**Product:** a light work-class underwater ROV, tethered, with two manipulator arms.

**Who needs it**
- Inshore salvage and inspection contractors who work from small ships. They repair the vehicle ashore with hand tools and plain machines.
- Divers are slow and costly below 50 m, and camera-only vehicles can't lift or hold anything.

**Work**
- Depth: 500 m, in sea water.
- Two arms: each lifts 10 kg at a reach of 0.85 m or more from its shoulder, and opens to 90 mm.
- The arms must hold their load if power fails.
- Thrust: 1 kN ahead, 600 N up or down. It must also turn on the spot and creep sideways.
- The pilot needs to see the work, search in murky water, and know depth, heading and height over the bottom.

**Handling**
- Deck space: 2.2 x 1.1 m, 1.6 m high with lifting gear.
- Mass in air: 450 kg at most.
- One crane hook. The line may snatch at twice the vehicle's weight, up to 15 degrees off plumb.
- In water it floats within 5 kg of neutral and within 3 degrees of level, unpowered.

**Must fit**
- The ships' 22 mm tether: 1,000 V three-phase, 400 Hz, 10 kVA, with two fibres. The tether does not lift the vehicle.

**Reliability and service**
- A damaged instrument lead may cost only that instrument.
- A thruster is changed without opening a pressure housing.

**Business**
- Six vehicles a year.
- Middle price: buyers compare running cost, but won't pay for exotic construction.
- We are a general marine equipment maker, with machining, fabrication, composites and electronics in house or nearby, and the usual foundries, moulders, printers and subsea suppliers.

The designer's answer:

**Weight against water**

Everything heavy must be paid for with foam, so I start there. At 500 m the sea presses with 1,025 x 9.81 x 500 = 5.0 MPa. I take closed-cell PVC foam of 300 kg/m3 that crushes at about 7.5 MPa. Each litre lifts 0.725 kg net. A glass-bubble foam of 500 kg/m3 would lift 0.525 kg and need 40% more volume. I need about 204 litres, which lift 148 kg.

The foam goes on top and the metal below, so the vehicle rights itself. Two routed floats, 140 mm thick, stand fore and aft with the lift point between them. A belly of the same foam is glued under each. The aft belly's lobe is 290 mm wide and lies between the jets of the middle thrusters, whose inner edges are 326 mm apart.

The frame is welded 6061 tube: 40 x 3 rails, 45 x 3 skids, 30 x 2.5 struts. In stainless steel the same tubes would add about 60 kg and take me past 450 kg. Tubes are bent soft and aged before welding. The closed tubes have 5 mm holes near the ends of their straights, so that they flood and drain.

The foam shrinks at depth, by an estimated 2 mm a side, so clamped floats would bend their lugs. Each of the fifteen bolts is therefore tightened on a sleeve that slides in a slotted lug, with 3 mm of travel.

**Four motions from 10 kVA**

The tether's power settles the thruster count. Each drive may take 4.2 A at 300 V, or 1.26 kW. Six thrusters, one pump and the 24 V supply would draw 30.3 A, or 9.1 kW, so the controller holds them to 28 A together. A separate upright pair would want 11.6 kW, and could only share what the tether gives. So there are six thrusters, and the middle pair swivels 90 degrees each way on a cross shaft to give heave. Their thrust lines cross the swivel axis, so thrust puts no torque on its 160 N m vane actuator. Four fixed thrusters at the stern give surge and yaw. The lower two are toed 15 degrees for a little sway.

At 9 N m and 1,100 rpm a propeller gets 1.04 kW. An ideal duct of this size would turn that into about 570 N; I count on 400 N. The motor drives the propeller directly, on two 6203 bearings and one 6001. A dry housing would put 50 bar across the shaft seal. I fill it with oil behind a sprung diaphragm instead: 50 N on some 31 cm2 keeps the oil 0.16 bar above the sea.

At 36 thrusters a year, housings are turned from bar and thick tube. Ducts and propellers are printed in nylon powder, since a mould for each would not pay. Nylon creeps under a nut, so every propeller has a bonded stainless hub, clamped steel on steel against the shaft's shoulder.

**Keeping electronics dry**

Most of the electronics sit in two cast A356 spheres, 450 mm across with 12 mm of wall. The wall carries 5.0 x 225² / (225² - 213²) = 48 MPa. A cylinder of that radius and wall would carry nearly twice as much around its girth. Together the spheres displace 98 kg of water and weigh an estimated 68 kg equipped, so they help to float the vehicle. Sand casting suits a dozen bases and a dozen covers a year; only rims, screw pockets, boss and feet are milled. The fore sphere holds control, the aft one the motor drives. The transformer needs no dry space and stands in a thin oil-filled tank.

Every instrument lead of the control sphere has its own fuse and its own data port, and these ports are fed apart from the processor. If one floods, it should then take down nothing else. The two oil-level sensors are simpler, and share an input module in the aft sphere. A flooded lead of one could take that module with it, so each comes in through a fused, isolated barrier of its own on the aft tray.

**Arms**

A subsea worm gearmotor gives 10 N m for 1.4 kg. A vane actuator at 140 bar gives 160 N m for 2.4 kg. That decides for hydraulics in the arms; the worm drives stay on the camera's pan and tilt, where they hold without power.

From shoulder to grip the arm measures 320 + 290 + 341 = 951 mm. Ten kilograms there ask 93 N m of the shoulder, and the arm's own 14 kg about 60 more. A 25 mm ram pushes 6.9 kN on a 47 mm lever at full reach: 324 N m. With the upper arm leaning back the lever falls to 26 mm, or 180 N m, but the load is then much closer in. The elbow needs about 87 N m and the wrist 40, against 160 each. The jaw piston pulls 5.0 kN, which leaves 540 N at each jaw.

The links are milled blocks and laser-cut plates, anodised. Slew, elbow and wrist use bought actuators. Valves with load checks lock each joint's oil in, and 160 bar reliefs let the joint give way if the vehicle drags on it. The pump displaces 1.3 cc: at 3,000 rpm that is 3.9 l/min, and 2.9 N m of its motor's 3.5, before friction, which has yet to be added. Hoses run along the back of each arm, with loops at the joints.

**Hanging on one hook**

A four-leg sling would tangle with the tether and need hands near the vehicle. A single stem brings the eye well above the floats. At 394 kg the snatch is 7.73 kN; I take 7.8. Leaning 15 degrees, it pulls 2.0 kN sideways, 501 mm above the socket. The stainless stem is 45 mm across, and 44.8 where it enters the socket; there that makes 115 MPa of bending and 5 of tension.

A bought eye bolt isn't rated for a pull across its ring, and the line may lean any way. The eye is therefore milled from one piece of 316, with an M30 shank. At the full 450 kg allowed the snatch is 8.8 kN. Leaning 15 degrees, it pulls 2.3 kN sideways, 55 mm above the eye's shoulder: 61 MPa of bending and 14 of tension in the thread's core, where 316 yields at about 200.

The socket goes right through an 80 x 60 x 5 beam and is welded to both walls. Two posts take the load down to the keel. I estimate 85 MPa at the worst weld, where 6061 yields at about 110. Every frame is to be proof loaded.

**Putting it together**

The frame is welded in a jig and painted. Once anodes and trim weights are on, the swivel's actuator, lower thrusters, spheres, tank and hydraulics go in first, then the swivel's tubes and the other thrusters, camera, arms, stem and tether, and the floats last. A thruster comes away with one plug and four M8 screws. A sphere is opened on the bench.

**Check against the brief**

- Depth: to be tested at pressure. The plain sphere wall carries 48 MPa, where A356 yields at about 80 even as cast, but the drilled connector boss and the foam grade have yet to prove themselves. The anodes' life in sea water has to be worked out.
- Deck space: met, at 1.965 x 0.975 m over the float bolts and 1.40 m high, within 2.2 x 1.1 x 1.6 m.
- Mass: 394 kg against 450, an estimate with oil and cables; met if weighing confirms it.
- Floating: I estimate 2 kg of spare lift, 0.6 degrees of pitch and 1.3 of roll. At 500 m the shrunken foam lifts some 2.7 kg less, which leaves the vehicle about 0.7 kg heavy. To be tested in a tank; the spare is small. Heavier actuators at elbow and wrist will pull the bow down, so foam and trim have to be worked out again with them.
- Arms: the opening is met, with 105 mm between the jaw tips against 90. The joints have torque enough for 10 kg at 0.95 m, but the tilt that the slew actuator's bearings can take is to be tested.
- Holding without power: missed at elbow and wrist. The load checks do it for the rams, but vane actuators leak inside and will let elbow and wrist sink. Creep is to be tested. Both joints need rotary actuators with sealed pistons, whose extra length and mass have to be worked out. The slew's vanes and the wrist roll's gerotor leak too, so a list or an off-centre load can turn them; they need brakes or sealed actuators as well. The model below doesn't have them yet, and can't be released without them. The jaws' oil passes a rotary union on its way from the load checks, so how long they keep their grip is to be tested too.
- Thrust ahead: the lower and middle pairs should give 1.57 kN, or 1.47 kN when the common current limit acts. The upper pair works in the middle pair's jets and adds less than its 800 N. To be tested.
- Heave: 800 N, less what the downward jets lose on the pump and both compensators, which stand partly under them. To be tested.
- Turning: from the difference between the stern thrusters; to be tested.
- Sideways: it should creep, but weakly, at an estimated 140 N; to be tested. In a current the pilot must head into it. A side thruster would have to share the same power, and the brief asks only for a creep.
- Seeing and searching: met in equipment, with camera, four lamps, scanning sonar, altimeter, depth probe and heading sensor.
- Lifting: to be tested. The stem's 120 MPa and the eye's 75 lie under 316's yield of about 200, but the eye's preload and its thread's fatigue have to be worked out, and the frame's welds await the proof load.
- Tether: the termination is made for the 22 mm cable, the fibres run on to the multiplexer, and only the eye lifts. But 9.1 kW leaves little for the rectifier's power factor within 10 kVA. At a likely 0.9 it would take 10.1 kVA, with the transformer's losses on top. At the controller's limit of 28 A it is 8.4 kW, or 9.3 kVA, which leaves 0.7 kVA for the losses. With the pump and all six thrusters at full power, this costs each thruster about 9% of its power and some 6% of its thrust. To be tested.
- Damaged lead: designed for at both spheres, to be tested.
- Thruster change: met, since the plug and the four screws are outside its housing.
- Repair ashore: not shown. A thruster and an arm have yet to be stripped with hand tools and a plain press.
- Price and running cost: not costed; both are needed before release.

One more trade-off: the arms have no position sensors. That saves wet wiring, but the pilot alone keeps them off the floats and the camera.

design.py (build123d, millimetres) builds the pieces and their assembly, and ends with product, the parts list, where each made piece names the folder of its shop programs. Its other words: bodies: what moves as one, the first standing still; joins: how the copies of a body hold; joints: a tree, each at 0 in the pose drawn; loops: pins that close a linkage; cables: drawn only; order: each copy with the way it comes from, and how far; show: about six seconds of the product at work; yearly: how many are made in a year; spec: the ratings, loads, sizes and flows of such a product; drives: what moves each axis; tools: tool points with their payload; balances: it walks, flies, swims or balances; tolerances: datums, sizes and fits that matter, by piece. Part 1 of 5:

FILE: design.py
"""Light work-class ROV, 500 m: tube frame, two floats, two pressure spheres, six thrusters, two hydraulic arms.

x runs aft, y to starboard, z up from the skids.
"""
from collections import namedtuple
from math import atan2, cos, degrees, hypot, pi, radians, sin, tan

from build123d import *


SIDES = (-1, 1)  # port, starboard


def polar(r, angle):
    return (r * cos(radians(angle)), r * sin(radians(angle)))


def circle_of(r, count, start=0):
    return [polar(r, start + 360 * k / count) for k in range(count)]


def corners_of(x, y):
    return [(a * x, b * y) for a in SIDES for b in SIDES]


Round = namedtuple("Round", "d wall")
Square = namedtuple("Square", "w h wall")
RAIL_TUBE, SKID_TUBE, RING_TUBE, STRUT_TUBE = Round(40, 3), Round(45, 3), Round(32, 3), Round(30, 2.5)
CROSS_TUBE, PYLON_TUBE, FORE_RING_TUBE = Round(35, 4), Round(68, 4), Round(RING_TUBE.d, 5)
# The posts stand wide across the vehicle, and share a sideways snatch with the rings: 85 MPa at the worst weld, which yields at 110
KEEL_BOX, BEAM_BOX, POST_BOX = Square(80, 60, 4), Square(60, 80, 5), Square(40, 60, 4)
RAIL_Y, RAIL_Z, RING_Y, RING_Z = 405, 140, 455, 785
LEAN = degrees(atan2(RING_Y - RAIL_Y, RING_Z - RAIL_Z))  # the side frames lean outward
RING_H = hypot(RING_Y - RAIL_Y, RING_Z - RAIL_Z)  # heights in a side frame count from the rail
SKID_H = (SKID_TUBE.d / 2 - RAIL_Z) / cos(radians(LEAN))
BEND_R, SKID_BEND_R, RING_BEND_R = 80, 100, 90
POST_X = [-540 + 385 * k for k in range(4)]
STATIONS = [-575, -190, 195, 645]  # cross tubes
BOW_X, SPLICE_X, KEEL_END = -765, -690, 885
PAD_X, PAD_Y, PAD_R, PAD_END = -905, RAIL_Y - BEND_R, 86, -680
PLATE, WASHER_T = 10, 1.6
PAD_Z = RAIL_Z + RAIL_TUBE.d / 2
KEEL_TOP = RAIL_Z + KEEL_BOX.w / 2
DECK_Z = KEEL_TOP + PLATE
TOWER_X, BEAM_Z = (-115, 185), 751
GUSSET_END, GUSSET_T = -670, 5
FORE_RING = [(-980, 0), (-980, RING_Y, 140), (-365, RING_Y, RING_BEND_R), (-235, 280, RING_BEND_R), (-235, 0)]
AFT_RING = [(180, 0), (180, 230, RING_BEND_R), (370, RING_Y, RING_BEND_R), (920, RING_Y, RING_BEND_R), (920, 0)]

# ---- Floats
FLOAT_Z, FLOAT_H, FLOAT_OVER = RING_Z + RING_TUBE.d / 2, 140, 10  # they overhang the rings' centre lines
FLOAT_BEVEL, FLOAT_CROWN_R, FLOAT_WAIST_R = 60, 40, 80
NOSE_SLOT_Y, NOSE_SLOT_W, NOSE_SLOT_END = 154, 58, -832
TAIL_NOTCH_W, TAIL_NOTCH_X, NOTCH_R = 280, 730, 14
LUG_W, LUG_T, LUG_HOLE_H, SHIM_T = 36, 5, 60, RING_TUBE.d / 2 - FLOAT_OVER  # the shims are chosen to suit the welded ring
LUG_Z = RING_Z - 8  # the lugs lap the ring, and are welded above and below
PROBE_LUG_H = 42
INSERT_D, INSERT_L = 25, 70
FLOAT_WASHER_T = 2
# The foam shrinks at depth: each bolt is tightened to 20 N m on a sleeve that slides in a slot of its lug
FLOAT_SLEEVE_D, FLOAT_SLIDE, LUG_SLOT = 14, 3, (18, 16)
FLOAT_SLEEVE_L = SHIM_T + LUG_T + FLOAT_SLIDE
# A belly of the same foam hangs from each float: a slab inside the ring, above the thrusters' jets, and a lobe under it. The fore lobe clears
# the pan head and the control sphere; the aft lobe lies between the jets
BELLY_H, SLAB_H, SLAB_Y, FORE_LOBE_Y, AFT_LOBE_Y = 95, RING_TUBE.d, 420, 350, 145
Belly = namedtuple("Belly", "slab lobe")
FORE_BELLY = Belly([(-745, SLAB_Y, 30), (-382, SLAB_Y, 40), (-265, 262, 40)],
                   [(-600, 70, 60), (-730, 180, 20), (-730, FORE_LOBE_Y, 40), (-480, FORE_LOBE_Y, 120), (-275, 200, 20), (-275, 150, 20), (-515, 150, 140)])
AFT_BELLY = Belly([(230, 235, 40), (385, SLAB_Y, 40), (605, SLAB_Y, 30)], [(240, 50, 40), (360, AFT_LOBE_Y, 150), (595, AFT_LOBE_Y, 60)])

# ---- Spheres
SPHERE_R, SPHERE_WALL, SPHERE_MOUTH_R, SPHERE_FLAT = 225, 12, 195, 218  # 48 MPa in the wall at 500 m
FEED_TAPER = 6  # the base half thickens toward its rim, which feeds it as it freezes
SPHERE_AT = [(-365, 0, 528), (532, 0, 428)]  # control sphere, power sphere
SPHERE_SCREWS, SPHERE_SCREW_SEAT = circle_of(212, 8, 22.5), 30
SPHERE_DOWELS, SPHERE_DOWEL_DEPTH = circle_of(213, 2), 14
SPHERE_SLOT_W, SPHERE_SLOT_PLAY = 8.04, 1  # the cover takes its second dowel in a radial slot
SPHERE_GROOVE_R, SPHERE_GROOVE_W, SPHERE_GROOVE_H, SPHERE_CORD = 198.5, 5.2, 3, 4
SPHERE_FEET, SPHERE_SEAT, SPHERE_PAD_T = corners_of(20, 40), (76, 106), 20
BOSS_R, BOSS_TOP, BOSS_FLOOR = 95, 226, 195  # connector boss on the starboard pole
BOSS_PORTS = circle_of(74, 10) + circle_of(32, 4, 90)
POWER_PORTS = [0, 1, 2, 3, 4, 5, 6, 7, 9, 10, 11]  # the power sphere's other ports are plugged
TRAY_R, TRAY_T, TRAY_WINDOW, TRAY_SCREWS = 193, 6, 100, circle_of(184, 8, 22.5)
LEDGE_R, LEDGE_T = 177, 8  # carries the tray, and through thermal paste its heat to the shell
DRIVE, BRICK, CUBE = (96, 54, 40), (116, 60, 26), (70, 50, 45)  # cases of the bought modules
DRIVE_SEATS = [Rot(0, 0, 360 * k / 7) * Pos(122, 0) for k in range(7)]
BRICK_SEAT, CUBE_SEAT, BOARD_SEAT = Pos(0, 118), Pos(-100, 0) * Rot(0, 0, 90), Pos(0, -108)
GUARD_SEATS = [Pos(105, 0) * Rot(0, 0, 90), Pos(-42, -112), Pos(42, -112)]  # insulation monitor, precharge relay, input module
BARRIER, BARRIER_SEATS = (56, 36, 30), [Pos(side * 94, 70) for side in SIDES]  # one for each oil-level sensor
BOARD_T = 1.6
TRAY_EARTH, MOTOR_EARTH, LID_EARTH, PUMP_EARTH = (135, -66), (-18, 18), (-55, 52), (-28, 0)  # M4 earth screws
TANK_BONDS, BOND_WASHER_T = [(0, 111), (-32, 135)], 0.8  # earth screws on the rims of lid and base, and on the deck
CONTROL_BOARD, CONTROL_BOARD_HOLES, CONTROL_STANDOFF = (170, 100), corners_of(80, 45) + [(0, 26), (0, -13)], 12
FED_SOCKETS = ["valve pack", "pan", "tilt", "camera", "sonar", "altimeter", "depth", "swivel", "attitude", "multiplexer"]
SWITCHED_SOCKETS = ["lamp 1", "lamp 2", "lamp 3", "lamp 4", "contactor", "precharge"]
CONTROL_SOCKETS = {"24 V in": (-77, 14), "drives": (72, 20), "cover leak": (54, -43), "base leak": (65, -43),
                   **{name: (-69 + 14.5 * k, 43) for k, name in enumerate(FED_SOCKETS)}, **{name: (-66 + 19 * k, -43) for k, name in enumerate(SWITCHED_SOCKETS)}}

# ---- Thrusters: z runs along the shaft toward the propeller
MOTOR_R, CAP_R, MOTOR_BORE_R, STATOR_R = 51, 54, 43, 42.5
TUBE_Z, STATOR_Z, ROTOR_Z = (-150, -22), (-128, -40), (-124, -44)
NOSE_FACE, NOSE_END, SUPPORT_END, CAP_END = -8, 26, -186, -236
SPIGOT = 12
MAIN_BEARING_Z, TAIL_BEARING_Z, MOTOR_PORT_Z, MOTOR_PORT_R = -30, -148, -170, 51
MOTOR_SCREWS, DUCT_SCREWS = [circle_of(47, 4, start) for start in (45, 0)]
DUCT_WASHER_T = 1
MOTOR_PORTS = [(0, 16, 28), (180, 8, 15), (90, 8, 15)]  # angle, thread and spot face: connector, bleed plug, fill valve
RETAINER_R, RETAINER_T, RETAINER_SCREWS = 37.5, 3, circle_of(31, 4)
SEAL_Z, SEAL_SHAFT_R, SEAL_SEAT_R = (-5, 15, 22), 8, 15  # the face seal's back, its running face, and the back of its seat
DIAPHRAGM_DEPTH, SPRING_SEAT, SPRING_L = 15, 40, 21
DIAPHRAGM_R, SPRING_PLATE_R, DIAPHRAGM_T, DIAPHRAGM_FOLD = 36, 27, 1.5, 21.5
DUCT_R, DUCT_BORE_R, DUCT_L, SPOKES = 135, 119, 90, 8
PROP_R, PROP_PITCH, BLADES, HUB_Z, PROP_WASHER_T = 116, 230, 4, (30, 70), 2.5
HUB_BORE_R, HUB_R, HUB_FLANGE_R, HUB_FLATS, HUB_FLANGE_T, HUB_BOND = 6, 11, 17, 26, 10, 0.2
KEY_W, KEY_L, KEY_FLOOR, KEYWAY_TOP = 4, 25, HUB_BORE_R - 2.5, HUB_BORE_R + 1.8  # DIN 6885 A
CLAMP_L, SADDLE_L, SADDLE_H, CLAMP_EAR, CLAMP_GAP, CLAMP_W = 56, 90, 62, 26, 0.5, 144
CLAMP_BOLTS, SADDLE_BOLTS, FOOT_T = corners_of(64, 18), corners_of(33, 36), 12
MID_Y, SWIVEL_X, SWIVEL_Z, SHELF_T = 282, -48, 642, 20
SHELF_SEAT_X = SWIVEL_X - sum(TOWER_X) / 2
SWIVEL_FLANGE_R, SWIVEL_SENSOR, SWIVEL_SENSOR_SCREWS = 42, (40, SHELF_T, 20), circle_of(12, 2)
UPPER_AT, LOWER_Y, TOE = (STATIONS[-1], 268, 648), 238, 15
LOWER_Z = RAIL_Z + CROSS_TUBE.d / 2 + FOOT_T + SADDLE_H
MID_REACH, STERN_REACH = 56, 80  # from the clamp's middle to the duct's lip

# ---- Arms: each link has x along it and y along its joint
SLEW_X, SLEW_SCREWS, SLEW_FLANGE = -745, circle_of(41, 4), 10
SHOULDER, UPPER_L, FORE_L = (40, 75), 320, 290
RAM_FOOT = (SHOULDER[0] + polar(62, -25)[0], SHOULDER[1] + polar(62, -25)[1])
RAM_HEAD, RAM_BARREL, RAM_ROD = (245, 16), 165, 165
RAM_SHUT, RAM_STROKE, RAM_PISTON = 200.5, 100, 12  # the ends of the stroke are the shoulder's stops
TURRET_W, TURRET_SLOT, TURRET_FLOOR, TURRET_NOSE, TURRET_EAR_Y = 78.5, 46, 24, 114, 31
FORK, CHEEK_FRONT, WEB_T = 41, 42, 6  # half the width between the cheeks
BARREL_EYE_W, ROD_EYE_W = TURRET_SLOT - 0.6, 2 * FORK - 2
RAM_BUSH_D, RAM_BUSH_L = 14, 20  # a polymer sleeve in each end of the ram's eyes
PIN_SCREWS, PIN_HEAD = circle_of(17, 2), 4
PIN_JOURNAL_D = 19.85  # 20 c9: its bush closes when pressed in, wet or cold
WEB_SCREWS = [(x, s * (FORK + PLATE / 2)) for x in (95, 245) for s in SIDES]
FORE_WEB, FORE_RIB = 17, 26  # half the height of the forearm's web, and its ribs from the middle
GUIDE_AT, GUIDE_SCREW_H, GUIDE_BOLTS, GUIDE_SLOT_H = (175, 21), 7, circle_of(15, 2, 90), 28
FLANGE_SCREWS, FLANGE_DOWELS, DOWEL_HOLE, PILOT_D = circle_of(21, 4, 45), circle_of(21, 2), 8.1, 20  # output flange of the rotary actuators
ACTUATOR_FOOT, ACTUATOR_SCREWS, ACTUATOR_PAD = 48, corners_of(31, 22), (78, 66)
ACTUATOR_DOWELS = circle_of(30, 2)  # on the swivel they take the 450 N m of a hard turn
WRIST_BLOCK_X, WRIST_BLOCK_T, WRIST_H, WRIST_SCREW_Z = 56, 16, 66, 22
ROTATOR_SCREWS, ROTATOR_L, ROTATOR_FLANGE = circle_of(24, 4), 80, 14
PALM_R, PALM_L, PALM_SLOT_Z, PALM_SCREWS, PALM_SCREW_SEAT = 35, 90, 54, circle_of(25, 4), 40
JAW_BORE_R, JAW_BORE_L, JAW_ROD_R, JAW_STROKE, JAW_PORT_Z = 14, 34, 9, 10, 31.5
GLAND_R, WIPER_LIP_D = 12, 22
ROD_SEAL_GROOVE, WIPER_GROOVE = (43.5, -4.5), (52, -4)  # each groove's outer flank and width; the rod's guide lies inside the wiper
JAW_GALLERY, PORT_RING_H = polar(19, 45), 1.2  # brings the oil that closes the jaws from the rotator's flange
JAW_PIVOT, JAW_PIN_Z, JAW_W, JAW_LEVER_T, JAW_L = (22, 73), 68, 34, 7.5, 116
JAW_PIN_D, JAW_EYE_R, JAW_SET_SCREWS = 10, 10, [(s * JAW_PIVOT[0], 21.5) for s in SIDES]
Pose = namedtuple("Pose", "slew upper fore hand")  # stowed: each link's angle above the level, looking ahead
POSES = [Pose(15, 117, 2, -92), Pose(0, 120, 13, -90)]

# ---- Hydraulic power: z runs aft from the bulkhead's front face
PUMP_AT, CAN_R, CAN_BODY_R, CAN_BORE_R, PUMP_FLANGE_R = (240, 330, 252), 65, 67, 59, 78
MOTOR_CAN_L, OIL_CAN_L, BULKHEAD_T, CAN_FLANGE_T, CAN_RECESS, PUMP_MOTOR_L = 245, 135, 24, 8, 8, 175
CAN_SCREWS, PUMP_MOTOR_SCREWS, PUMP_SCREWS = circle_of(72.5, 6), circle_of(43, 4, 45), circle_of(40, 2)
OIL_PORTS = [(0, 0), (0, 34), (34, 0)]  # pressure, return and compensator
OIL_WAYS = circle_of(51, 2, 90)  # join the two cans at the top, where they are bled, and at the bottom, where they are drained
CAN_MOUTH_R, END_COVER_R, END_COVER_SCREWS = 36, 47.5, circle_of(42, 6)  # the motor is plugged in through the can's mouth
PUMP_SOCKET, SOCKET_BOSS, MOTOR_PLUG = (20, 0), (24, 6), (20, 18)  # on the motor's back; diameters and heights
GAUGE_PORT, OIL_SENSOR = (-18, 0), (13, 26)  # on the pump's back
OIL_CAN_END, GEAR_PUMP_L, PIPE_R, PIPE_SOCKET = 24, 62, 5, 12
CRADLE_X, CRADLE_TOP, CRADLE_W, STRAP_SCREW, STRAP_T, STRAP_W = (25, 335), -25, 95, 80, 2, 20
CRADLE_T, LINER_T, STRAP_R = 12, 3, CAN_R + 2.4  # the strap squeezes its liner by a fifth
CAN_SHOULDERS = [x - side * (CRADLE_T / 2 + 0.5) - PUMP_AT[0] for x, side in zip(CRADLE_X, SIDES)]
VALVE_X, MANIFOLD, GASKET_T, VALVE_COVER_H, VALVE_ROOM = -625, (130, 300, 84), 2, 88, (96, 270, 78)
VALVE_ROW, VALVE_PITCH = 26, 36
VALVES = [(s * VALVE_ROW, VALVE_PITCH * k) for s in SIDES for k in range(-3, 4)]
SPARE_VALVE, SWIVEL_VALVE, JAW_VALVES = 3, 10, (9, 11)
WORKING_VALVES = [k for k in range(len(VALVES)) if k != SPARE_VALVE]
GALLERY_Z, WORK_PORT_Z, CROSS_GALLERY_Y = (14, 46), (30, 62), -131  # return and pressure; A and B
CAVITY, CAVITY_LEAD = [(17.5, 59), (16, 40), (14.5, 27), (13, 8)], 1.3  # each step's bore and floor; a seal is squeezed only on its own land
# An orifice in both ports meters each function. At 140 bar two of 0.3 pass 5.8 cc/s: 29 deg/s at elbow, wrist and swivel, 23 at the slew,
# 18 at the shoulder, 130 at the wrist roll; two of 0.2 give the jaws 5 mm/s. The pump holds its pressure with eleven valves open
JET_D, JAW_JET_D = 0.3, 0.2
# A twin relief valve lies over the ports of each function, on the actuator's side of load checks and orifices. At 160 bar it lets the loaded side
# into the return gallery and refills the other from there: the elbow gives way at 183 N m, or 290 N at the jaws
RELIEF, RELIEF_Z = (28, 68, 20), 5
FILTER_AT, FILTER_HEAD = (-520, -72), (54, 54, 36)  # under the valve deck
COVER_SCREWS = corners_of(57, 126) + corners_of(57, 54)
MANIFOLD_SCREWS = [(x - 20, y) for x, y in corners_of(30, 90)]  # ahead of the cross tube, where a key reaches them
VALVE_BOARD, VALVE_STANDOFF = (90, 262), 50
VALVE_BOARD_HOLES = [(s * 40, y) for s in SIDES for y in (-126, 18, 126)]
VALVE_INLET, VALVE_SOCKETS = (-24, 114), [(x, y) for x in (-34, 29) for y in (-116, -104, -10, 2, 30, 42, 102)]

# ---- Transformer tank
TANK_X, TANK_TUBE, TANK_L, TANK_DISC_R, TANK_DISC_T = 35, Round(200, 6), 255, 120, 14
TANK_RODS, TANK_FEET = circle_of(110, 4, 45), corners_of(50, 50)
TANK_PORTS, TANK_OIL_PORT = [(0, -62), (42, 56), (-42, 56)], (0, 76)  # tether, 300 V, fibre
TANK_BLEED, TANK_DRAIN = (50, -55), (0, -80)
TRANSFORMER_H, TRANSFORMER_R, TRANSFORMER_EYE_R = 185, 88, 25
DISC_R, DISC_T, DISC_SINK, DISC_PAD_T, DISC_PAD_GAP = 57, 8, 4.5, 3, 2.7  # the pads are squeezed by a tenth
TRANSFORMER_Z = SPIGOT + DISC_PAD_GAP
DISC_Z = TRANSFORMER_Z + TRANSFORMER_H + DISC_PAD_GAP
BLADDER_Y, BLADDER_R, BLADDER_H = 185, 45, 170  # the compensator of the insulating oil stands beside the tank
BLADDER_SCREWS, BLADDER_PORTS = circle_of(30, 2), circle_of(25, 4)  # level lead, fill valve, valve cover, tank

# ---- Lift stem
LIFT_X, SOCKET_Z, SOCKET_H, SOCKET_FLOOR, LIFT_BOLT_H = 15, BEAM_Z + BEAM_BOX.w / 2, 90, 10, 34
SOCKET_R, SOCKET_SHANK_R = 33, 30  # the shank goes through the beam and is welded to both its walls
STEM_D, STEM_L = 45, 525  # 120 MPa when snatched at 2 g, 15 degrees off its axis
EYE_THREAD, EYE_SHANK, EYE_CENTRE, EYE_T = 30, 30, 35, 20  # M30 x 2
EYE_SHIM_T = 1  # peeled until the tightened eye stands edge on to the tether, so that hook or shackle pin passes clear of it
TERMINATION_D, TERMINATION_OFFSET, TERMINATION_Z, TERMINATION_L, TERMINATION_TURN = 44, 51, 1045, 245, 140
TETHER_D, TERMINATION_TIP_R, TERMINATION_CONE, NECK_R, BOOT_L = 22, 13, 45, 16, 56
GUARD_BEND_R, GUARD_ANGLE, GUARD_WALL, GUARD_CUFF = 175, 35, 5, 20  # the guard leads the tether away from the rigging
TETHER_CLAMP_Z, TETHER_CLAMP_T = (1115, 1215), 16

# ---- Camera head, lamps and sensors
PAN_X, CAMERA_TILT = -775, 15  # the head clears the control sphere by 10 mm wherever it looks
PAN_PLATE_Z = RING_Z - RING_TUBE.d / 2 - 8
PANNER_L, PANNER_SCREWS, PANNER_FLANGE_SCREWS = 102, corners_of(28, 16), circle_of(17, 4, 45)
BRACKET_T, BRACKET_REACH, BRACKET_W, BRACKET_TIP = 5, 51, 80, 30
TILT_LEAD_Y = BRACKET_REACH - 20  # the tilt motor's lead leaves near its base, up and aft, out of the sweep of bracket and hood
HOOD_W, HOOD_L, HOOD_H, HOOD_T, HOOD_LAMP_Y = 212, 130, 85, 3, 72
LAMP_SCREWS, LAMP_DROP, CAMERA_DROP = [(-15, 0), (15, 0)], 34, 44
PAD_LAMP_X, LAMP_POST_H = -875, 55
SONAR_X, SONAR_SCREWS, SONAR_H, SONAR_PLUG = -805, [(0, -45), (0, 45)], 185, (47, 45)
ALTIMETER_AT, ALTIMETER_SCREWS = (-520, 72), [(0, -18), (0, 18)]
TRIM_X, TRIM, TRIM_BOLT_X = (775, 385), (200, 90, 35), 60
ANODE_X, ANODE = (-270, -105), (110, 50, 22)
SLEEVE_TUBE, SLEEVE_X = Round(20, 4), [x + side * TRIM_BOLT_X for x in TRIM_X for side in SIDES]

# ---- Cable runs
EYE_H = 7.5  # of a tie or clip, from what it sits on
DECK_LANES, LANE_Z = (-150, -135, 170), RAIL_Z + CROSS_TUBE.d / 2 + EYE_H  # pressure, return, link cable
SWIVEL_TIE_Y, POST_CLIP_Z, CLIP_SPREAD = 105, 545, 25

# ---- Frame members, each drawn flat in its welding jig: centre line, notches (point, direction, diameter), ends cut back by,
# and whether the jig stands on edge in the vehicle
Member = namedtuple("Member", "section path notches back on_edge", defaults=((), (0, 0), False))
ALONG, ACROSS, SQUARE = (1, 0, 0), (0, 1, 0), (0, 0, 1)


def way(a, b):
    return (Vector(*b[:2]) - Vector(*a[:2])).normalized()


def between(a, b, share):
    return tuple(p + (q - p) * share for p, q in zip(a[:2], b[:2]))


KNEE, STERN_TOP = (782, 175, BEND_R), (805, RING_H)
SKID_TOP = between(KNEE, STERN_TOP, 0.19)
DIAGONAL_LINE, FORE_STRUT_LINE = [(-250, 0), (-820, RING_H)], [(-645, 0), (-420, RING_H)]
FOOT_SPAN, HEAD_SPAN = DIAGONAL_LINE[0][0] - FORE_STRUT_LINE[0][0], FORE_STRUT_LINE[1][0] - DIAGONAL_LINE[1][0]
CROSSING = between(*DIAGONAL_LINE, FOOT_SPAN / (FOOT_SPAN + HEAD_SPAN))
ON_DIAGONAL = (CROSSING, way(*DIAGONAL_LINE), STRUT_TUBE.d)


def spanning(section, a, b, d_a, d_b, back=(0, 0)):
    """A straight tube notched onto a fore-and-aft tube at each end."""
    return Member(section, [a, b], [(a, ALONG, d_a), (b, ALONG, d_b)], back)


RAIL = Member(RAIL_TUBE, [(SPLICE_X, 0), (718, 0, BEND_R), KNEE, STERN_TOP], [(STERN_TOP, ALONG, RING_TUBE.d)], (0, 6), True)
SKID_PATH = [(-845, 0), (-775, SKID_H, SKID_BEND_R), (835, SKID_H, SKID_BEND_R), (952, 36, SKID_BEND_R), SKID_TOP]
SKID = Member(SKID_TUBE, SKID_PATH, [(SKID_PATH[0], ALONG, RAIL_TUBE.d), (SKID_TOP, way(KNEE, STERN_TOP), RAIL_TUBE.d)], (8, 14), True)
HORN = [(SPLICE_X, RAIL_Y), (PAD_X - BEND_R, RAIL_Y, BEND_R), (PAD_X - BEND_R, PAD_Y - BEND_R, BEND_R), (BOW_X, PAD_Y - BEND_R, BEND_R)]
BOW_TUBE = Member(RAIL_TUBE, [(x, -y, *r) for x, y, *r in HORN] + HORN[::-1])
SKID_POST = spanning(STRUT_TUBE, (0, SKID_H), (0, 0), SKID_TUBE.d, RAIL_TUBE.d)
DIAGONAL = spanning(STRUT_TUBE, *DIAGONAL_LINE, RAIL_TUBE.d, RING_TUBE.d)
LOWER_STRUT = Member(STRUT_TUBE, [FORE_STRUT_LINE[0], CROSSING], [(FORE_STRUT_LINE[0], ALONG, RAIL_TUBE.d), ON_DIAGONAL], (0, 5))
UPPER_STRUT = Member(STRUT_TUBE, [CROSSING, FORE_STRUT_LINE[1]], [ON_DIAGONAL, (FORE_STRUT_LINE[1], ALONG, RING_TUBE.d)], (5, 0))
AFT_STRUT = spanning(STRUT_TUBE, (540, 0), (725, RING_H), RAIL_TUBE.d, RING_TUBE.d)
DECK_CROSS = spanning(CROSS_TUBE, (0, -RAIL_Y), (0, RAIL_Y), RAIL_TUBE.d, RAIL_TUBE.d)
TOP_CROSS = spanning(RING_TUBE, (0, -RING_Y), (0, RING_Y), RING_TUBE.d, RING_TUBE.d, (6, 6))
FORE_RING_HALF, AFT_RING_HALF = Member(FORE_RING_TUBE, FORE_RING), Member(RING_TUBE, AFT_RING)
KEEL = Member(KEEL_BOX, [(BOW_X, RAIL_Z), (KEEL_END, RAIL_Z)],
              [((BOW_X, RAIL_Z), SQUARE, RAIL_TUBE.d)] + [((x, RAIL_Z), SQUARE, CROSS_TUBE.d + 0.3) for x in STATIONS]
              + [((x, RAIL_Z), SQUARE, SLEEVE_TUBE.d + 0.3) for x in (*ANODE_X, *SLEEVE_X)], (4, 0), True)
LIFT_BEAM = Member(BEAM_BOX, [(FORE_RING[-1][0] - 4, BEAM_Z), (TOWER_X[1] + 35, BEAM_Z)],
                   [((x, RING_Z), SQUARE, RING_TUBE.d) for x in (FORE_RING[-1][0], AFT_RING[0][0])]
                   + [((LIFT_X, BEAM_Z), ACROSS, 2 * SOCKET_SHANK_R + 0.3)])
TOWER_POST = Member(POST_BOX, [(0, KEEL_TOP), (0, BEAM_Z - BEAM_BOX.w / 2)])
SEAT_Z = [z - SPHERE_FLAT - SPHERE_PAD_T - PLATE for x, y, z in SPHERE_AT]
SPHERE_POST = Member(POST_BOX, [(SPHERE_AT[0][0], KEEL_TOP), (SPHERE_AT[0][0], SEAT_Z[0])])
PYLON = Member(PYLON_TUBE, [(UPPER_AT[0], UPPER_AT[2] + SADDLE_H + FOOT_T), (UPPER_AT[0], RING_Z)],
               [((UPPER_AT[0], RING_Z), SQUARE, RING_TUBE.d)], (0, 3))
SWIVEL_TUBE = Member(PYLON_TUBE, [(0, FORK + PLATE), (0, MID_Y - SADDLE_H - FOOT_T)])

# ---- Modelling helpers
UP, DOWN = (Align.CENTER, Align.CENTER, Align.MIN), (Align.CENTER, Align.CENTER, Align.MAX)


def outline(*corners):
    """A closed sketch through (x, y) corners; a third number rounds that corner, or chamfers it if negative."""
    with BuildSketch() as sketch:
        with BuildLine():
            Polyline(*[c[:2] for c in corners], close=True)
        make_face()
        for x, y, size in (c for c in corners if len(c) == 3):
            corner = sketch.vertices().sort_by_distance((x, y, 0))[0]
            fillet(corner, size) if size > 0 else chamfer(corner, -size)
    return sketch.sketch


def turn(*corners, mode=Mode.ADD):
    """Revolves a half section of (radius, z) corners about z."""
    revolve((Plane.XZ * outline(*corners)).faces(), Axis.Z, mode=mode)


def facing(origin, normal, x=None):
    return Plane(origin=origin, x_dir=x, z_dir=normal)


def top(z):
    return Plane.XY.offset(z)


def under(z):
    return facing((0, 0, z), (0, 0, -1), ALONG)


def holes(face, spots, d, depth):
    with Locations(face), Locations(*spots):
        Cylinder(d / 2, depth, align=DOWN, mode=Mode.SUBTRACT)


def scallops(face, spots, d, depth):
    """Screw pockets that run out through a dome."""
    for x, y in spots:
        with BuildSketch(face) as pocket:
            with Locations(Pos(x, y) * Rot(0, 0, degrees(atan2(y, x))) * Pos(d, 0)):
                SlotCenterToCenter(2 * d, d)
        extrude(pocket.sketch, depth, dir=-face.z_dir, mode=Mode.SUBTRACT)


def studs(face, spots, d, height):
    with Locations(face), Locations(*spots):
        Cylinder(d / 2, height, align=UP)


def hexagon(across, z=0):
    with BuildSketch(top(z)) as sketch:
        RegularPolygon(across / 2, 6, major_radius=False)
    return sketch.sketch


def groove(r, root, z, width):
    """Corners of a square groove from z to z + width."""
    return [(r, z), (root, z), (root, z + width), (r, z + width)]


def xy(place):
    return (place.position.X, place.position.Y)


CENTRE = [(0, 0)]


# ---- Frame
def seat(member):
    """Where a member lies in its jig."""
    return Location(facing(member.path[0][:2], SQUARE, way(*member.path[:2])))


def centre_line(member):
    """A member's straights (two points) and bends (three points), in its own coordinates."""
    own = Plane(seat(member))
    points = [own.to_local_coords(Vector(*p[:2])) for p in member.path]
    here, runs = Vector(member.back[0], 0), []
    for before, corner, after, (_, _, radius) in zip(points, points[1:], points[2:], member.path[1:]):
        come, go = (corner - before).normalized(), (after - corner).normalized()
        half = radians(come.get_angle(go)) / 2
        start, end = corner - come * radius * tan(half), corner + go * radius * tan(half)
        if (start - here).length > 0.01:
            runs.append((here, start))
        runs.append((start, corner + (go - come).normalized() * radius * (1 / cos(half) - 1), end))
        here = end
    return runs + [(here, points[-1] - (points[-1] - points[-2]).normalized() * member.back[1])]


NOTCH_L, VENT_D, VENT_MARGIN, BOX_CORNER = 150, 5, 9, 6


def notches(member):
    """A member's notches (centre, direction, diameter), in its own coordinates."""
    own = Plane(seat(member))
    return [(own.to_local_coords(Vector(*at)), own.to_local_coords(own.origin + Vector(direction)), d) for at, direction, d in member.notches]


def vents(member):
    """The frame floods and drains freely: each straight has a cross hole at both ends, upright where it lies level, clear of welds and bends."""
    runs, found = centre_line(member), []

    def margin(end, along):
        if end not in (runs[0][0], runs[-1][-1]):
            return member.section[0] + VENT_D
        beside = [(d / 2 + VENT_MARGIN) / along.cross(direction).length - (end - at).length for at, direction, d in notches(member) if (end - at).length < d / 2]
        return round(max(beside, default=VENT_MARGIN))

    for start, end in (run for run in runs if len(run) == 2):
        along = (end - start).normalized()
        level = abs((seat(member) * Pos(along)).position.Y - member.path[0][1]) < 0.01
        direction = Vector(SQUARE).cross(along) if member.on_edge and level else Vector(SQUARE)
        first, last = margin(start, along), (end - start).length - margin(end, along)
        spots = [first, last] if last - first > 2 * VENT_D else [first] * (first <= last)
        found += [(start + along * spot, direction, VENT_D) for spot in spots]
    return found


def tube(member, closed=True):
    section = member.section
    with BuildPart() as part:
        with BuildLine() as path:
            for run in centre_line(member):
                Line(*run) if len(run) == 2 else ThreePointArc(*run)
        with BuildSketch(Plane.YZ.offset(member.back[0])):
            if isinstance(section, Round):
                with Locations(Rot(0, 0, 20)):
                    Circle(section.d / 2)
                    Circle(section.d / 2 - section.wall, mode=Mode.SUBTRACT)
            else:
                RectangleRounded(section.w, section.h, BOX_CORNER)
                RectangleRounded(section.w - 2 * section.wall, section.h - 2 * section.wall, BOX_CORNER - section.wall, mode=Mode.SUBTRACT)
        sweep(path=path.wire())
        for at, direction, d in notches(member) + vents(member) * closed:
            with Locations(facing(at, direction)):
                Cylinder(d / 2, NOTCH_L, mode=Mode.SUBTRACT)
    return part.part


def make_rail():
    return tube(RAIL)


def make_skid():
    return tube(SKID)


def make_bow_tube():
    return tube(BOW_TUBE)


def make_skid_post():
    return tube(SKID_POST)


def make_diagonal():
    return tube(DIAGONAL)


def make_lower_strut():
    return tube(LOWER_STRUT)


def make_upper_strut():
    return tube(UPPER_STRUT)


def make_aft_strut():
    return tube(AFT_STRUT)


def make_deck_cross():
    return tube(DECK_CROSS)


def make_top_cross():
    return tube(TOP_CROSS)


def make_fore_ring_half():
    return tube(FORE_RING_HALF)


def make_aft_ring_half():
    return tube(AFT_RING_HALF)


def make_keel():
    return tube(KEEL)


def make_lift_beam():
    return tube(LIFT_BEAM, closed=False)


def make_tower_post():
    return tube(TOWER_POST)


def make_sphere_post():
    return tube(SPHERE_POST)


def make_pylon():
    return tube(PYLON)


def make_swivel_tube():
    return tube(SWIVEL_TUBE)


def make_gusset():
    toe, heel = SKID_PATH[:2]
    slope, clear = way(toe, heel), SKID_TUBE.d / 2 + 0.1
    high, low = -RAIL_TUBE.d / 2 - 0.1, SKID_H + clear
    front = [toe[0] + (h * slope.X - clear) / slope.Y for h in (high, low)]
    with BuildPart() as part:
        extrude(outline((front[0], high), (front[1], low, SKID_BEND_R - clear), (GUSSET_END, low), (GUSSET_END, high)), GUSSET_T, dir=SQUARE)
    return part.part


def make_keel_sleeve():  # keeps the bolts from crushing the keel
    with BuildPart() as part:
        Cylinder(SLEEVE_TUBE.d / 2, KEEL_BOX.h)
        Hole(SLEEVE_TUBE.d / 2 - SLEEVE_TUBE.wall)
    return part.part


def make_anode_boss():  # its bare thread joins the anodes' cores to the frame
    with BuildPart() as part:
        Cylinder(SLEEVE_TUBE.d / 2, KEEL_BOX.h)
        for face in (top(KEEL_BOX.h / 2), under(-KEEL_BOX.h / 2)):
            holes(face, CENTRE, 10, 25)  # M10
    return part.part


def lug_plate(height, thickness, hole):
    with BuildPart() as part:
        with BuildSketch():
            Rectangle(LUG_W, height, align=(Align.CENTER, Align.MIN))
            with Locations((0, height)):
                Circle(LUG_W / 2)
                add(hole, mode=Mode.SUBTRACT)
        extrude(amount=thickness)
    return part.part


def make_float_lug():
    return lug_plate(LUG_HOLE_H, LUG_T, SlotOverall(*LUG_SLOT))


def make_probe_lug():
    return lug_plate(PROBE_LUG_H, PLATE, Circle(11 / 2))


def make_arm_pad():
    """Its origin is on the slew axis."""
    with BuildPart() as part:
        with BuildSketch() as plan:
            with Locations((PAD_X - SLEW_X, 0)):
                Circle(PAD_R)
                Rectangle(PAD_END - PAD_X, 2 * PAD_R, align=(Align.MIN, Align.CENTER))
            fillet(plan.vertices().group_by(Axis.X)[-1], 20)
        extrude(amount=PLATE)
        holes(top(PLATE), CENTRE, 62, PLATE)
        holes(top(PLATE), SLEW_SCREWS, 9, PLATE)
        holes(Pos(PAD_LAMP_X - SLEW_X, 0, PLATE), LAMP_SCREWS, 6.6, PLATE)
    return part.part


def make_valve_deck():
    nose = SONAR_X - VALVE_X - 22
    with BuildPart() as part:
        extrude(outline((135, -110, 20), (135, 110, 20), (-95, 110, 30), (nose, 58, 15), (nose, -58, 15), (-95, -110, 30)), PLATE, dir=SQUARE)
        holes(top(PLATE), MANIFOLD_SCREWS, 6.6, PLATE)
        holes(Pos(SONAR_X - VALVE_X, 0, PLATE), SONAR_SCREWS, 6.6, PLATE)
        for x, y in (ALTIMETER_AT, FILTER_AT):
            holes(Pos(x - VALVE_X, y, PLATE), ALTIMETER_SCREWS, 6.6, PLATE)
    return part.part


def drilled_plate(length, width, thickness, corner, spots, d):
    with BuildPart() as part:
        with BuildSketch():
            RectangleRounded(length, width, corner)
        extrude(amount=thickness)
        holes(top(thickness), spots, d, thickness)
    return part.part


def make_tank_deck():
    half = [(70, -68, 15), (70, 70, 15), (BLADDER_R, 110, 30), (BLADDER_R, BLADDER_Y + 30, 20)]
    with BuildPart() as part:
        extrude(outline(*half, *[(-x, y, r) for x, y, r in half[::-1]]), PLATE, dir=SQUARE)
        holes(top(PLATE), TANK_FEET, 9, PLATE)
        holes(Pos(0, BLADDER_Y, PLATE), BLADDER_SCREWS, 6.6, PLATE)
        holes(top(PLATE), TANK_BONDS[1:], 4, PLATE)  # M4
    return part.part


def make_sphere_seat():
    return drilled_plate(*SPHERE_SEAT, PLATE, 12, SPHERE_FEET, 9)


def make_sphere_pad():  # keeps the sphere's paint off the frame
    return drilled_plate(*SPHERE_SEAT, SPHERE_PAD_T, 12, SPHERE_FEET, 9)


def make_swivel_shelf():
    x, width = SHELF_SEAT_X, ACTUATOR_PAD[1]
    with BuildPart() as part:
        with BuildSketch():
            RectangleRounded(TOWER_X[1] - TOWER_X[0] - POST_BOX.w, width, 6)
        extrude(amount=SHELF_T)
        holes(Pos(x, 0, SHELF_T), ACTUATOR_SCREWS, 6.6, SHELF_T)
        holes(Pos(x, 0, SHELF_T), ACTUATOR_DOWELS, DOWEL_HOLE, SHELF_T)
        holes(facing((x, width / 2, SHELF_T / 2), ACROSS, ALONG), SWIVEL_SENSOR_SCREWS, 5, 16)  # M5
    return part.part


def make_pan_plate():
    return drilled_plate(84, 110, 8, 10, PANNER_SCREWS, 6.6)


def make_thruster_foot():
    with BuildPart() as part:
        with BuildSketch():
            RectangleRounded(92, SADDLE_L + 4, 8)
            Circle(29, mode=Mode.SUBTRACT)
        extrude(amount=FOOT_T)
        holes(top(FOOT_T), SADDLE_BOLTS, 9, FOOT_T)
    return part.part


def make_swivel_flange():
    with BuildPart() as part:
        Cylinder(SWIVEL_FLANGE_R, PLATE, align=UP)
        holes(top(PLATE), CENTRE, PILOT_D, PLATE)
        holes(top(PLATE), FLANGE_SCREWS, 9, PLATE)
        holes(top(PLATE), FLANGE_DOWELS, DOWEL_HOLE, PLATE)
    return part.part


# ---- Lift stem
def make_lift_socket():
    end = -BEAM_BOX.w - 7
    with BuildPart() as part:
        turn((0, end), (SOCKET_SHANK_R, end, -1), (SOCKET_SHANK_R, 0), (SOCKET_R, 0), (SOCKET_R, SOCKET_H, -3), (STEM_D / 2, SOCKET_H, -1),
             (STEM_D / 2, SOCKET_FLOOR), (0, SOCKET_FLOOR))
        holes(facing((SOCKET_R, 0, LIFT_BOLT_H), ALONG), CENTRE, 16.5, 2 * SOCKET_R)
    return part.part


def make_lift_stem():
    r, plug = STEM_D / 2, SOCKET_H - SOCKET_FLOOR + 3
    with BuildPart() as part:
        turn((0, 0), (r - 0.1, 0, -1), (r - 0.1, plug), (r, plug + 1), (r, STEM_L, -0.5), (EYE_THREAD / 2, STEM_L),
             (EYE_THREAD / 2, STEM_L - EYE_SHANK - 10), (0, STEM_L - EYE_SHANK - 10))  # M30 x 2 for the eye bolt
        holes(facing((r, 0, LIFT_BOLT_H - SOCKET_FLOOR), ALONG), CENTRE, 16.5, STEM_D)
        for z in TETHER_CLAMP_Z:  # the clamps' screws enter here, and take the tether's pull in shear
            x, y = polar(-r, TERMINATION_TURN)
            holes(facing((x, y, z + TETHER_CLAMP_T / 2 - SOCKET_Z - SOCKET_FLOOR), (x, y, 0)), CENTRE, 8.2, 4)
    return part.part


def make_eye_bolt():
    """Milled from one piece, to bear a pull across its ring: 75 MPa in the thread's core at 8.8 kN, 15 degrees off its axis."""
    r, ring = EYE_THREAD / 2, make_ring(40, 68, EYE_T, 4)
    with BuildPart() as part:
        turn((0, -EYE_SHANK), (r, -EYE_SHANK, -1), (r, 0), (22, 0), (22, 10, -1), (0, 10))
        with Locations(facing((0, EYE_T / 2, EYE_CENTRE), (0, -1, 0))):
            add(ring)
    return part.part


CLAMP_ENDS = (-STEM_D / 2 - 8, TERMINATION_OFFSET + TERMINATION_D / 2 + 8)


def make_tether_clamp():
    with BuildPart() as part:
        with BuildSketch():
            with Locations((sum(CLAMP_ENDS) / 2, 0)):
                RectangleRounded(CLAMP_ENDS[1] - CLAMP_ENDS[0], 56, 22)
        extrude(amount=TETHER_CLAMP_T)
        holes(top(TETHER_CLAMP_T), CENTRE, STEM_D + 0.2, TETHER_CLAMP_T)
        holes(top(TETHER_CLAMP_T), [(TERMINATION_OFFSET, 0)], TERMINATION_D + 0.2, TETHER_CLAMP_T)
        for x, side, thread in zip(CLAMP_ENDS, SIDES, (8, 6)):
            holes(facing((x, 0, TETHER_CLAMP_T / 2), (side, 0, 0)), CENTRE, thread, 12)  # M8 and M6 set screws
    return part.part


# ---- Floats
def lug_seats(ring, stations):
    """Lugs along a ring, z outward; a station is (side of the outline, x or y along it)."""
    seats = []
    for k, value in stations:
        a, b = ring[k], ring[k + 1]
        i = int(a[0] == b[0])
        x, y = between(a, b, (value - a[i]) / (b[i] - a[i]))
        out = Vector(SQUARE).cross(way(a, b))
        for side in SIDES if y else (1,):
            normal = Vector(out.X, side * out.Y)
            seats.append(Location(facing(Vector(x, side * y, LUG_Z) + normal * (FLOAT_OVER + SHIM_T), normal, Vector(SQUARE).cross(normal))))
    return seats


FORE_LUGS = lug_seats(FORE_RING, [(0, 0), (0, 230), (1, -768), (1, -487)])
AFT_LUGS = lug_seats(AFT_RING, [(1, 275), (2, 510), (2, 730), (3, 270)])
LUGS = FORE_LUGS + AFT_LUGS


def float_plan(ring):
    half = ring[1:-1]
    with BuildSketch() as plan:
        add(outline(*[(x, -y, r) for x, y, r in half], *half[::-1]))
        offset(amount=FLOAT_OVER)
    return plan.sketch


def nose_slots():
    with BuildSketch() as slots:
        with Locations(*[(NOSE_SLOT_END, side * NOSE_SLOT_Y) for side in SIDES]):
            RectangleRounded(250, NOSE_SLOT_W, NOTCH_R, align=(Align.MAX, Align.CENTER))
    return slots.sketch


def tail_notch():
    with BuildSketch() as notch:
        with Locations((TAIL_NOTCH_X, 0)):
            RectangleRounded(300, TAIL_NOTCH_W, 2 * NOTCH_R, align=(Align.MIN, Align.CENTER))
    return notch.sketch


def float_block(ring, openings, lugs):
    with BuildPart() as part:
        extrude(float_plan(ring), FLOAT_H, dir=SQUARE)
        chamfer(part.edges().group_by(Axis.Z)[-1], FLOAT_BEVEL)
        fillet(part.edges().group_by(Axis.Z)[-1], FLOAT_CROWN_R)
        waist = FLOAT_H - FLOAT_BEVEL
        fillet(part.edges().filter_by_position(Axis.Z, waist - 1, waist + 1), FLOAT_WAIST_R)
        extrude(openings, FLOAT_H, dir=SQUARE, mode=Mode.SUBTRACT)
        for lug in lugs:
            holes(Pos(0, 0, -FLOAT_Z) * lug * Pos(0, 0, -SHIM_T), [(0, LUG_HOLE_H)], INSERT_D, INSERT_L)
    return part.part


def make_fore_float():
    return float_block(FORE_RING, nose_slots(), FORE_LUGS)


def make_aft_float():
    return float_block(AFT_RING, tail_notch(), AFT_LUGS)


def belly_plan(half):
    return outline(*[(x, -y, r) for x, y, r in half], *half[::-1])


def belly(plans):
    with BuildPart() as part:
        extrude(belly_plan(plans.lobe), BELLY_H - SLAB_H, dir=SQUARE)
        extrude(top(BELLY_H - SLAB_H) * belly_plan(plans.slab), SLAB_H, dir=SQUARE)
    return part.part


def make_fore_belly():
    return belly(FORE_BELLY)


def make_aft_belly():
    return belly(AFT_BELLY)


def make_float_insert():  # bonded into the foam with epoxy
    r = INSERT_D / 2 - 0.1
    with BuildPart() as part:
        turn((0, -INSERT_L), (r, -INSERT_L, -1), (r, 0, -0.5), (5, 0), (5, -28), (0, -28))  # M10
    return part.part


# ---- Spheres: z is the pole, +y the flat that they stand on
def sphere_room(base):
    with BuildPart() as room:
        with BuildSketch(Plane.XZ) as section:
            with Locations((0, FEED_TAPER * base)):
                Circle(SPHERE_R - SPHERE_WALL - FEED_TAPER * base)
            height = BOSS_FLOOR if base else SPHERE_R
            Polygon((0, 0), (SPHERE_MOUTH_R, 0), (SPHERE_MOUTH_R - height * tan(radians(2)), height), (0, height), align=None, mode=Mode.INTERSECT)
            if base:
                with Locations((LEDGE_R, 0)):
                    Rectangle(SPHERE_R, LEDGE_T, align=Align.MIN, mode=Mode.SUBTRACT)
                fillet(section.vertices().sort_by_distance((SPHERE_MOUTH_R, LEDGE_T, 0))[0], 3)
        revolve(axis=Axis.Z)
    return room.part


def hemisphere(base):
    """The casting: a shell with a thick rim; the base half has the connector boss and the ledge for the tray."""
    with BuildPart() as part:
        with BuildSketch(Plane.XZ):
            Circle(SPHERE_R)
            Rectangle(2 * SPHERE_R, 2 * SPHERE_R, align=(Align.MIN, Align.MIN), mode=Mode.INTERSECT)
            if base:
                Polygon((0, BOSS_FLOOR), (BOSS_R + 8, BOSS_FLOOR), (BOSS_R, BOSS_TOP), (0, BOSS_TOP), align=None)
        revolve(axis=Axis.Z)
        add(sphere_room(base), mode=Mode.SUBTRACT)
    return part.part


def sphere_foot(dowels):
    flat = facing((0, SPHERE_FLAT, 0), ACROSS, (-1, 0, 0))
    with Locations(flat):
        Box(150, 150, 20, align=UP, mode=Mode.SUBTRACT)
    holes(flat, [(x, z) for x, z in SPHERE_FEET if z > 0], 8, 18.5)  # M8
    holes(under(0), dowels, 8, SPHERE_DOWEL_DEPTH)

def make_sphere_base():
    with BuildPart() as part:
        add(hemisphere(True))
        sphere_foot(SPHERE_DOWELS)
        scallops(top(SPHERE_R), SPHERE_SCREWS, 16, SPHERE_R - SPHERE_SCREW_SEAT)
        holes(under(0), SPHERE_SCREWS, 9, SPHERE_SCREW_SEAT)
        holes(under(0), TRAY_SCREWS, 5, LEDGE_T)  # M5
        holes(top(BOSS_TOP), BOSS_PORTS + CENTRE, 16, BOSS_TOP - BOSS_FLOOR)  # M16 x 1.5; the vent valve is in the middle
    return part.part


def make_sphere_cover():
    with BuildPart() as part:
        add(hemisphere(False))
        sphere_foot(SPHERE_DOWELS[:1])
        with BuildSketch(), Locations(SPHERE_DOWELS[1]):
            SlotCenterToCenter(SPHERE_SLOT_PLAY, SPHERE_SLOT_W)
        extrude(amount=SPHERE_DOWEL_DEPTH, mode=Mode.SUBTRACT)
        holes(under(0), SPHERE_SCREWS, 8, 22)  # M8
        with BuildSketch():
            Circle(SPHERE_GROOVE_R + SPHERE_GROOVE_W)
            Circle(SPHERE_GROOVE_R, mode=Mode.SUBTRACT)
        extrude(amount=SPHERE_GROOVE_H, mode=Mode.SUBTRACT)
    return part.part


def module_screws(place, size):
    return [place * Pos(side * (size[0] / 2 - 5), 0) for side in SIDES]


def tray(m4, m3):
    with BuildPart() as part:
        Cylinder(TRAY_R, TRAY_T, align=UP)
        holes(top(TRAY_T), CENTRE, TRAY_WINDOW, TRAY_T)
        holes(top(TRAY_T), TRAY_SCREWS, 5.5, TRAY_T)
        holes(top(TRAY_T), [TRAY_EARTH] + [xy(p) for p in m4 + module_screws(BRICK_SEAT, BRICK) + module_screws(CUBE_SEAT, CUBE)], 4, TRAY_T)
        if m3:
            holes(top(TRAY_T), [xy(p) for p in m3], 3, TRAY_T)
    return part.part


def make_control_tray():
    return tray([], [BOARD_SEAT * Pos(*p) for p in CONTROL_BOARD_HOLES])


def make_power_tray():
    return tray([p for seats, size in ((DRIVE_SEATS, DRIVE), (GUARD_SEATS, CUBE), (BARRIER_SEATS, BARRIER)) for place in seats for p in module_screws(place, size)], [])


def make_control_board():
    return drilled_plate(*CONTROL_BOARD, BOARD_T, 3, CONTROL_BOARD_HOLES, 3.2)


def make_valve_board():
    return drilled_plate(*VALVE_BOARD, BOARD_T, 3, VALVE_BOARD_HOLES, 3.2)


# ---- Thrusters
SPIGOT_R = MOTOR_BORE_R - 0.04


def make_motor_tube():
    rear, front = TUBE_Z
    with BuildPart() as part:
        turn((MOTOR_BORE_R, rear, -0.8), (MOTOR_R, rear, -0.5), (MOTOR_R, front, -0.5), (MOTOR_BORE_R, front, -0.8),
             (MOTOR_BORE_R, front - 14), (STATOR_R, front - 15), (STATOR_R, STATOR_Z[0]), (40, STATOR_Z[0]), (40, rear + 14), (MOTOR_BORE_R, rear + 14))
        holes(top(front), MOTOR_SCREWS, 4, 15)  # M4
        holes(under(rear), MOTOR_SCREWS, 4, 15)
    return part.part


def make_motor_nose():
    """The shaft goes in with its two 6203 bearings on it; the oil presses the seal's seat against the lip at the end."""
    joint, start, recess, shoulder = TUBE_Z[1], TUBE_Z[1] - SPIGOT, RETAINER_R + 0.5, MAIN_BEARING_Z + 24
    with BuildPart() as part:
        turn((recess, start, -0.5), (SPIGOT_R, start, -1), *groove(SPIGOT_R, 41, start + 4, 3.4), (SPIGOT_R, joint), (MOTOR_R, joint, -0.5),
             (MOTOR_R, NOSE_FACE, -0.5), (40, NOSE_FACE), (40, 2), (27, NOSE_END), (11, NOSE_END), (11, SEAL_Z[2]), (SEAL_SEAT_R, SEAL_Z[2]),
             (SEAL_SEAT_R, SEAL_Z[1], -0.8), (17, SEAL_Z[1]), (17, shoulder), (20, shoulder), (20, MAIN_BEARING_Z, -0.5), (recess, MAIN_BEARING_Z))
        holes(top(NOSE_FACE), MOTOR_SCREWS, 4.5, NOSE_FACE - joint)
        holes(top(NOSE_FACE), DUCT_SCREWS, 4, NOSE_FACE - joint)  # M4
        holes(under(MAIN_BEARING_Z), RETAINER_SCREWS, 4, 12)
    return part.part


def make_bearing_retainer():
    """Bears on the outer rings; a driver reaches its screws past the rotor."""
    with BuildPart() as part:
        Cylinder(RETAINER_R, RETAINER_T, align=UP)
        holes(top(RETAINER_T), CENTRE, 34, RETAINER_T)
        holes(top(RETAINER_T), RETAINER_SCREWS, 4.5, RETAINER_T)
    return part.part


def motor_port(angle, r):
    return Rot(0, 0, angle) * Pos(r, 0, MOTOR_PORT_Z) * Rot(0, 90, 0)


def make_motor_support():
    """Carries the floating 6001 bearing, the oil room, the connector, the fill valve and the bleed plug."""
    joint, end = TUBE_Z[0], TUBE_Z[0] + SPIGOT
    with BuildPart() as part:
        turn((36, SUPPORT_END, -0.5), (CAP_R, SUPPORT_END, -0.5), (CAP_R, joint, -2), (SPIGOT_R, joint), *groove(SPIGOT_R, 41, end - 7.4, 3.4),
             (SPIGOT_R, end, -1), (14, end, -0.5), (14, TAIL_BEARING_Z - 0.5), (11, TAIL_BEARING_Z - 0.5), (11, joint - 4), (36, joint - 4))
        holes(top(end), circle_of(28, 4), 12, SPIGOT + 4)  # ways for oil and wires
        holes(Pos(*MOTOR_EARTH) * Location(under(joint - 4)), CENTRE, 4, 12)  # M4
        holes(under(SUPPORT_END), MOTOR_SCREWS, 4.5, joint - SUPPORT_END)
        for angle, thread, spot in MOTOR_PORTS:  # M16 x 1.5, M8 x 1
            holes(motor_port(angle, CAP_R), CENTRE, spot, CAP_R - MOTOR_PORT_R)
            holes(motor_port(angle, CAP_R), CENTRE, thread, 22)
    return part.part


def make_motor_cap():
    """The dome over the compensating diaphragm; the sea reaches it through the middle."""
    with BuildPart() as part:
        turn((42, SUPPORT_END), (CAP_R, SUPPORT_END, -0.5), (CAP_R, CAP_END, 42), (3, CAP_END), (3, SUPPORT_END - SPRING_SEAT),
             (14, SUPPORT_END - SPRING_SEAT), (14, SUPPORT_END - 26), (DIAPHRAGM_R, SUPPORT_END - 26), (DIAPHRAGM_R, SUPPORT_END - 1.2),
             (42, SUPPORT_END - 1.2))
        scallops(under(CAP_END), MOTOR_SCREWS, 8, SUPPORT_END - 8 - CAP_END)
        holes(top(SUPPORT_END), MOTOR_SCREWS, 4.5, 8)
    return part.part


def make_spring_plate():
    with BuildPart() as part:
        turn((0, 0), (SPRING_PLATE_R, 0, -1), (SPRING_PLATE_R, -4, -0.5), (10, -4), (10, -10, -1), (0, -10))
    return part.part


def make_oil_spring():
    with BuildPart() as part:
        Cylinder(13, SPRING_L, align=UP)
        holes(top(SPRING_L), CENTRE, 22, SPRING_L)
    return part.part


KEY_SEAT = facing((KEY_FLOOR, 0, sum(HUB_Z) / 2), ALONG, SQUARE)


def key_outline():
    with BuildSketch() as sketch:
        SlotOverall(KEY_L, KEY_W)
    return sketch.sketch


def make_motor_shaft():
    tail, main, rotor, hub = 6.004, 8.504, 9.98, HUB_BORE_R - 0.01  # k5 bearing seats; the rotor is bonded on, as frameless rotors are
    with BuildPart() as part:
        turn((0, TAIL_BEARING_Z), (tail, TAIL_BEARING_Z, -0.5), (tail, TAIL_BEARING_Z + 8), (8, TAIL_BEARING_Z + 8), (8, ROTOR_Z[0]),
             (rotor, ROTOR_Z[0], -0.5), (rotor, ROTOR_Z[1]), (11.5, ROTOR_Z[1]), (11.5, MAIN_BEARING_Z), (main, MAIN_BEARING_Z),
             *groove(main, 8.1, MAIN_BEARING_Z + 24, 1.1), (main, SEAL_Z[0] + 2), (SEAL_SHAFT_R, SEAL_Z[0] + 3),  # the bearings pass clear of the seal's land
             (SEAL_SHAFT_R, HUB_Z[0] - 1.5), (SEAL_SHAFT_R - 0.4, HUB_Z[0]), (hub, HUB_Z[0]), (hub, HUB_Z[1] - 2, -0.5),
             (3.9, HUB_Z[1] - 2), (3.9, HUB_Z[1] + 2), (5, HUB_Z[1] + 2), (5, HUB_Z[1] + 18, -1.2), (0, HUB_Z[1] + 18))  # M10
        extrude(KEY_SEAT * key_outline(), KEY_W, dir=ALONG, mode=Mode.SUBTRACT)
    return part.part


def make_propeller_hub():
    """Bonded into the propeller, which lies between its flange and the washer. The nut clamps it against the shaft's shoulder, steel on steel."""
    front, back = HUB_Z
    with BuildPart() as part:
        turn((HUB_BORE_R, front, -0.5), (HUB_FLANGE_R, front, -0.5), (HUB_FLANGE_R, front + HUB_FLANGE_T, -0.5), (HUB_R, front + HUB_FLANGE_T),
             (HUB_R, back, -0.5), (HUB_BORE_R, back, -0.5))
        with Locations(*[(0, side * (HUB_FLATS + HUB_FLANGE_R) / 2, front) for side in SIDES]):
            Box(2 * HUB_FLANGE_R, HUB_FLANGE_R, HUB_FLANGE_T, align=UP, mode=Mode.SUBTRACT)  # the flats drive the nylon
        with Locations((KEYWAY_TOP / 2, 0, front)):
            Box(KEYWAY_TOP, KEY_W, back - front, align=UP, mode=Mode.SUBTRACT)
    return part.part


def make_duct():
    """A Kort nozzle, carried by the spokes that guard its mouth."""
    with BuildPart() as part:
        with BuildSketch(Plane.XZ):
            with BuildLine():
                lip = ThreePointArc((DUCT_R, 5), (DUCT_R - 4, 0), (DUCT_R - 9.5, 2.5))
                bell = RadiusArc(lip @ 1, (DUCT_BORE_R, 30), 62)
                Polyline(bell @ 1, (DUCT_BORE_R, 68), (DUCT_BORE_R + 3, DUCT_L), (DUCT_BORE_R + 8, DUCT_L), lip @ 0)
            make_face()
        revolve(axis=Axis.Z)
        turn((40.25, NOSE_FACE, -0.6), (MOTOR_R + 4, NOSE_FACE), (MOTOR_R + 4, 0), (40.25, 0))
        spoke = outline((MOTOR_R - 6, NOSE_FACE), (MOTOR_R + 6, NOSE_FACE), (DUCT_R - 6, 3), (DUCT_R - 6, 20), (MOTOR_R - 6, 12))
        for k in range(SPOKES):
            extrude(Plane.XZ.rotated((0, 0, 360 * (k + 0.5) / SPOKES)) * spoke, 3, both=True)
        holes(top(0), DUCT_SCREWS, 4.5, -NOSE_FACE)  # large washers clamp the flange, on 97 mm2 each
        holes(top(0), MOTOR_SCREWS, 7.5, -NOSE_FACE)  # the heads of the nose screws stand in these, and key the duct
    return part.part


BLADE_SECTIONS = [(18, 38, 11), (50, 62, 8), (85, 84, 6), (120, 98, 4)]  # radius, chord, thickness
